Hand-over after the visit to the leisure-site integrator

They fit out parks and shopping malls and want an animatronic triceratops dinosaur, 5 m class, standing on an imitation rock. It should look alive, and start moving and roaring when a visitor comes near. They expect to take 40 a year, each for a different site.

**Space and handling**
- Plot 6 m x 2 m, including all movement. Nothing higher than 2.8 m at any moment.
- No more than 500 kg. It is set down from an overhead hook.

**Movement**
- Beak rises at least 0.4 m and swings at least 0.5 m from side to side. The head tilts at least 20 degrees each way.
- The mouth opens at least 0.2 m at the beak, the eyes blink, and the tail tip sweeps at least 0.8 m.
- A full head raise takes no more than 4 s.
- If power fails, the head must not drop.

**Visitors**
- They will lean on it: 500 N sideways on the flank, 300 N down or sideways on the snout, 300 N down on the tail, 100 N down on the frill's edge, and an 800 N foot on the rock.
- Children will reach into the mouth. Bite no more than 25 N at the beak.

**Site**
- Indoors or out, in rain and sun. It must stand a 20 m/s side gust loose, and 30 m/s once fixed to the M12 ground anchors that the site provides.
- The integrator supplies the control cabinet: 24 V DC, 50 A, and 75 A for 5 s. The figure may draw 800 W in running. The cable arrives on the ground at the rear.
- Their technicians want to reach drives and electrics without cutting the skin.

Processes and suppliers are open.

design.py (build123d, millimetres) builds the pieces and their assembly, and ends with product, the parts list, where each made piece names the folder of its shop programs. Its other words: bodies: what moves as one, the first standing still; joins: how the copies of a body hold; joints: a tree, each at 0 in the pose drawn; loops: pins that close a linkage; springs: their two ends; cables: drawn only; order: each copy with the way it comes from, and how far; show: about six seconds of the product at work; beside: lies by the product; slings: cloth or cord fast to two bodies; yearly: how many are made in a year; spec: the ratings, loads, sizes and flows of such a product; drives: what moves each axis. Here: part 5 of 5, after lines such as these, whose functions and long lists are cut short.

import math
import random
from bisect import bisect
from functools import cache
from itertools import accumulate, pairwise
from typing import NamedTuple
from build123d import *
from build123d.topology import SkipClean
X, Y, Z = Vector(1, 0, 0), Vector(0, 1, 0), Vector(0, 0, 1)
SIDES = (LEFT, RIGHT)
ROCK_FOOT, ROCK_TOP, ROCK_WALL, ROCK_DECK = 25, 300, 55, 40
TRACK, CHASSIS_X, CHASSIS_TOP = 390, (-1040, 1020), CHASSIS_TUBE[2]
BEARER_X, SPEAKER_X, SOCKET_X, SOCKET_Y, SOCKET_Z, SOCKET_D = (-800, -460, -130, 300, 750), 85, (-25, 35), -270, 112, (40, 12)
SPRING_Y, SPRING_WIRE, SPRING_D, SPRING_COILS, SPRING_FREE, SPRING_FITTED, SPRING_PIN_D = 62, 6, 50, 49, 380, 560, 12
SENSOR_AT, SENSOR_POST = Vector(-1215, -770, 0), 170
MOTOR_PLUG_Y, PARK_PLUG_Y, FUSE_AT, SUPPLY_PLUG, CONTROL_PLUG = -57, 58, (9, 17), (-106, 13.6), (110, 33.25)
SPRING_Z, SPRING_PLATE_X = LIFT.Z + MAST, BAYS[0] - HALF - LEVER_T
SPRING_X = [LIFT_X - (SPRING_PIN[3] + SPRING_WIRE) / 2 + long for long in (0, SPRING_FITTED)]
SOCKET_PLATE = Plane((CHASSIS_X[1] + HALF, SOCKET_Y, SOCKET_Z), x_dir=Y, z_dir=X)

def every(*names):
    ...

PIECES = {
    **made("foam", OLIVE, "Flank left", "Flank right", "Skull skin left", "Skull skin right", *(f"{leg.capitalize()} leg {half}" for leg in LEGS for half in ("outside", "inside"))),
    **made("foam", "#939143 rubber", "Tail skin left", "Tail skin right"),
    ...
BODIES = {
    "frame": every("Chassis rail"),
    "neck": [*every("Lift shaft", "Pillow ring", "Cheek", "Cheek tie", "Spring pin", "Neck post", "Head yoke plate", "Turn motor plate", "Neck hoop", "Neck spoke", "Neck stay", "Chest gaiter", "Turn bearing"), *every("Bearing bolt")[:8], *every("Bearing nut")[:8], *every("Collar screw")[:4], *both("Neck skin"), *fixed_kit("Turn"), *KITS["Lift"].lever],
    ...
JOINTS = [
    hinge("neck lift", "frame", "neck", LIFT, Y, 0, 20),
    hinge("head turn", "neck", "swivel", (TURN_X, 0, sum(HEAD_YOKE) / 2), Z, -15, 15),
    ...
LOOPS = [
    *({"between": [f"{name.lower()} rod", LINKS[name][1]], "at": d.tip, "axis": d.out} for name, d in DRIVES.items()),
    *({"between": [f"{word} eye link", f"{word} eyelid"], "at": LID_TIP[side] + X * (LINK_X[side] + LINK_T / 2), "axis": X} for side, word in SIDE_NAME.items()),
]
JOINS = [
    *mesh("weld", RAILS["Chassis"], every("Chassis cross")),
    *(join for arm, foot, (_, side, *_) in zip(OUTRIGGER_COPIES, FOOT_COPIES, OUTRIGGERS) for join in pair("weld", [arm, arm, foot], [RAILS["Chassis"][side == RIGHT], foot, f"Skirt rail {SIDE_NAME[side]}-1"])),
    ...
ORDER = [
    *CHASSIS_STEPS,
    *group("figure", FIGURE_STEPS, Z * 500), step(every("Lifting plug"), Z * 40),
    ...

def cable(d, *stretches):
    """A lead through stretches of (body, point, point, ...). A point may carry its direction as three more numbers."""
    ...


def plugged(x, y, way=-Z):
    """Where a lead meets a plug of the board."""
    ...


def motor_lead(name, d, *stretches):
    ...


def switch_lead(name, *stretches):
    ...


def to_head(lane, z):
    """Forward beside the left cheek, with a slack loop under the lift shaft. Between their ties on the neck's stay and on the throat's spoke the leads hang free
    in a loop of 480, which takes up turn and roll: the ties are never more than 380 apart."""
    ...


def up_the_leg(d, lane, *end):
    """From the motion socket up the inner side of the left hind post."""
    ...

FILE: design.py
SOCKET_BACK, SENSOR_BACK = (SOCKET_PLATE.from_local_coords((x, 0, -19)) for x in SOCKET_X)
# One rail: 24 V DC, 1,200 W (50 A, and 75 A for 5 s), from the control cabinet, which is left out. It has a 50 A breaker there, and a latching stop button drops its contactor.
# The rail comes through the motion socket's 60 A poles and the 2 x 10 mm2 lead to ring lugs on the relay board's 85 A terminals J1 and J14: 31 A with all motors at full load, 60 A with all at their peak.
# The controller closes relays K1 to K6 through the 13-core control lead (J2), which also takes the six park signals back; its 0 V core has fuse F8, 1 A.
# It must start the large motors 0.3 s apart, so that their starting currents (5 x full load) keep the rail under 75 A: the lift's 52 A may come on top of 20 A for the others.
# Full load and peak; each fuse opens below its motor's peak, and each plug bears that peak:
#   tail sway  K1, fuse 7.5 A, J3, 5.2 and 10.4 A     neck lift  K2, fuse 10 A, J4, 10.4 and 19.5 A (7.4 A rms over a turn)     head turn  K3, fuse 7.5 A, J5, 6.3 and 12.6 A
#   head roll  K4, fuse 7.5 A, J6, 5.2 and 10.4 A     jaw        K5, fuse 4 A, J7, 3.1 and 6.2 A                                eyelids    K6, fuse 1 A, J8, 0.6 A, 3 A stalled
#   park switches  F7 0.5 A, J9 to J13, 10 mA each. The eye motor's park contact reports through J8's third pole.
# A motor whose park signal doesn't come round within a turn and a half is switched off; each also has a thermal cut-out.
# The speaker (1.7 A) and the infrared sensor (20 mA) have poles of their own in the motion socket, fused in the cabinet.
# The leads are tied to the steel on each side of a pivot and before each plug; the ties aren't drawn
CABLES = [
    up_the_leg(16, 0, (176, -40, 1030), plugged(*SUPPLY_PLUG, Z)),
    up_the_leg(8, -24, (200, -20, 1015), (-66, -7, 1025), plugged(*CONTROL_PLUG, Z)),
    motor_lead("Tail", 8, ("frame", (116, -84, 1068), (400, 70, 1060), (485, 138, 1072), (515, 168, 1112))),
    motor_lead("Lift", 8, ("frame", (-9, -70, 1035), (-380, 88, 1066))),
    motor_lead("Turn", 8, ("frame", (-39, -70, 1050), (-330, 70, 1095), (-520, 75, 1120), (-800, 78, 1122), (-950, 85, 1160, -1, 0, -0.5)), ("neck", (-1125, 85, 1225, 0, 0, 1), (-1080, 92, 1380), (-960, 118, 1478), (-690, 118, 1490), (-632, 108, 1458))),
    motor_lead("Roll", 8, ("frame", (-70, -66, 1066)), *to_head(2, 1070), ("head", (-1545, -10, 1425), (-1555, 100, 1400), (-1555, 180, 1310), (-1555, 195, 1225))),
    motor_lead("Jaw", 8, ("frame", (-100, -102, 1062)), *to_head(-1, 1062), ("head", (-1560, -105, 1395), (-1640, -110, 1350), (-1698, -82, 1318), (-1705, -45, 1308))),
    motor_lead("Eye", 6, ("frame", (-127, -85, 1078)), *to_head(1, 1078), ("head", (-1530, -50, 1445), (-1565, -10, 1485))),
    switch_lead("Tail", ("frame", (111, 12, 1080), (440, -90, 1070), (530, -140, 1085))),
    switch_lead("Lift", ("frame", (-4, 35, 1072), (-480, 125, 990), (-700, 155, 958), (-810, 165, 986))),
    switch_lead("Turn", ("frame", (-34, 30, 1085), (-330, 88, 1105), (-520, 95, 1120), (-800, 97, 1122), (-950, 103, 1160, -1, 0, -0.5)), ("neck", (-1125, 103, 1225, 0, 0, 1), (-1080, 112, 1380), (-980, 185, 1480))),
    switch_lead("Roll", ("frame", (-64, -5, 1075)), *to_head(-2, 1080), ("head", (-1545, -128, 1385), (-1585, -145, 1280), (-1608, -110, 1120), (-1600, -88, 1050))),
    switch_lead("Jaw", ("frame", (-95, 0, 1090)), *to_head(0, 1092), ("head", (-1525, -88, 1395), (-1520, -92, 1340), (-1484, -90, 1285))),
    cable(6, ("frame", (*SOCKET_BACK - Z * 9, *-X), (900, -230, 108), (240, 60, 120), (SPEAKER_X, TRACK - 55, 150, *Y))),
    cable(5, ("frame", (*SENSOR_BACK, *-X), (985, -262, 125), (*SOCKET_BACK + Z * 10, *X))),
    cable(5, ("frame", (*SENSOR_AT + Vector(11, 12, SENSOR_POST + 11), *-Z), SENSOR_AT + Vector(13, 14, 50), SENSOR_AT + Vector(42, 46, 5), (-1050, -560, 3), (-800, -480, 3), (900, -470, 3), (1050, -445, 4), (1092, -360, 10), (1112, -305, 55), (1105, -255, 100), (*SENSOR_BACK + X * 27, *-X))),
]

product = {
    "name": "Animatronic triceratops, 5 m, on a rock",
    "yearly": 40,
    "pieces": PIECES,
    "bodies": BODIES,
    "joins": JOINS,
    "joints": JOINTS,
    "loops": LOOPS,
    "slings": [["Chest gaiter-1", "frame", "neck"], ["Throat gaiter-1", "neck", "head"], ["Tail gaiter-1", "frame", "tail"]],
    "springs": [{"copy": f"Balance spring-{k + 1}", "from": ["neck", (SPRING_X[0], side * SPRING_Y, SPRING_Z)], "to": ["frame", (SPRING_X[1], side * SPRING_Y, SPRING_Z)]} for k, side in enumerate(SIDES)],
    # Each motor turns a crank one way round, and the crank swings the joint named; the drives are listed at those joints
    # Ratings at mid-swing, where they are lowest: the motor's torque at 1,800 rpm x ratio x the worm's efficiency (about 0.4) x lever / throw
    "drives": [
        {"joint": "neck lift", "by": ["Lift gearmotor-1", "Lift output-1"], "rated": 480, "peak": 900, "speed": 10},
        {"joint": "head turn", "by": ["Turn gearmotor-1", "Turn output-1"], "rated": 190, "peak": 380, "speed": 14},
        {"joint": "head roll", "by": ["Roll gearmotor-1", "Roll output-1"], "rated": 78, "peak": 155, "speed": 30},
        {"joint": "jaw", "by": ["Jaw gearmotor-1", "Jaw output-1"], "rated": 22, "peak": 25, "speed": 25},
        {"joint": "left eyelid", "by": ["Eye gearmotor-1", "Eye output-1"], "rated": 2, "peak": 4, "speed": 150},
        {"joint": "tail sway", "by": ["Tail gearmotor-1", "Tail output-1"], "rated": 120, "peak": 240, "speed": 19},
    ],
    "cables": CABLES,
    "order": ORDER,
    "beside": every("Sensor foot", "Sensor post", "Sensor"),
    "show": [
        {"move": {"neck lift": 1}, "seconds": 0.3, "steady": True},
        {"move": {"neck lift": 3, "head turn": 3}, "seconds": 0.3, "steady": True},
        {"move": {"neck lift": 5, "head turn": 6, "head roll": 6, "jaw": 5}, "seconds": 0.3, "steady": True},
        {"move": {"neck lift": 12, "head turn": 15, "head roll": 24, "jaw": 20, "tail sway": 15}, "seconds": 1.3},
        {"move": {"neck lift": 20, "head turn": 0, "head roll": -10, "jaw": 0, "tail sway": -7}, "seconds": 1.7},
        {"move": {"neck lift": 17, "head turn": -10, "head roll": -24, "tail sway": -15, "left eyelid": 58}, "seconds": 0.9},
        {"move": {"neck lift": 10, "head turn": -15, "head roll": -10, "tail sway": -6, "left eyelid": 0}, "seconds": 0.9},
        {"move": {"neck lift": 0, "head turn": 0, "head roll": 0, "tail sway": 0}, "seconds": 1.7},
    ],
    "spec": {
        "grams": 380000, "size": [5230, None, 2270], "volts": 24, "watts": 800,
        "loads": [{"on": "Skull beam-1", "newtons": 300, "way": -Z}, {"on": "Upper rail-1", "newtons": 500, "way": Y}, {"on": "Tail spine-1", "newtons": 300, "way": -Z},
                  {"on": "Skull beam-1", "newtons": 300, "way": Y}, {"on": "Frill rib lower left-1", "newtons": 100, "way": -Z}, {"on": "Deck board-1", "newtons": 800, "way": -Z, "at": (85, 0, ROCK_TOP - ROCK_DECK)}],
    },
}
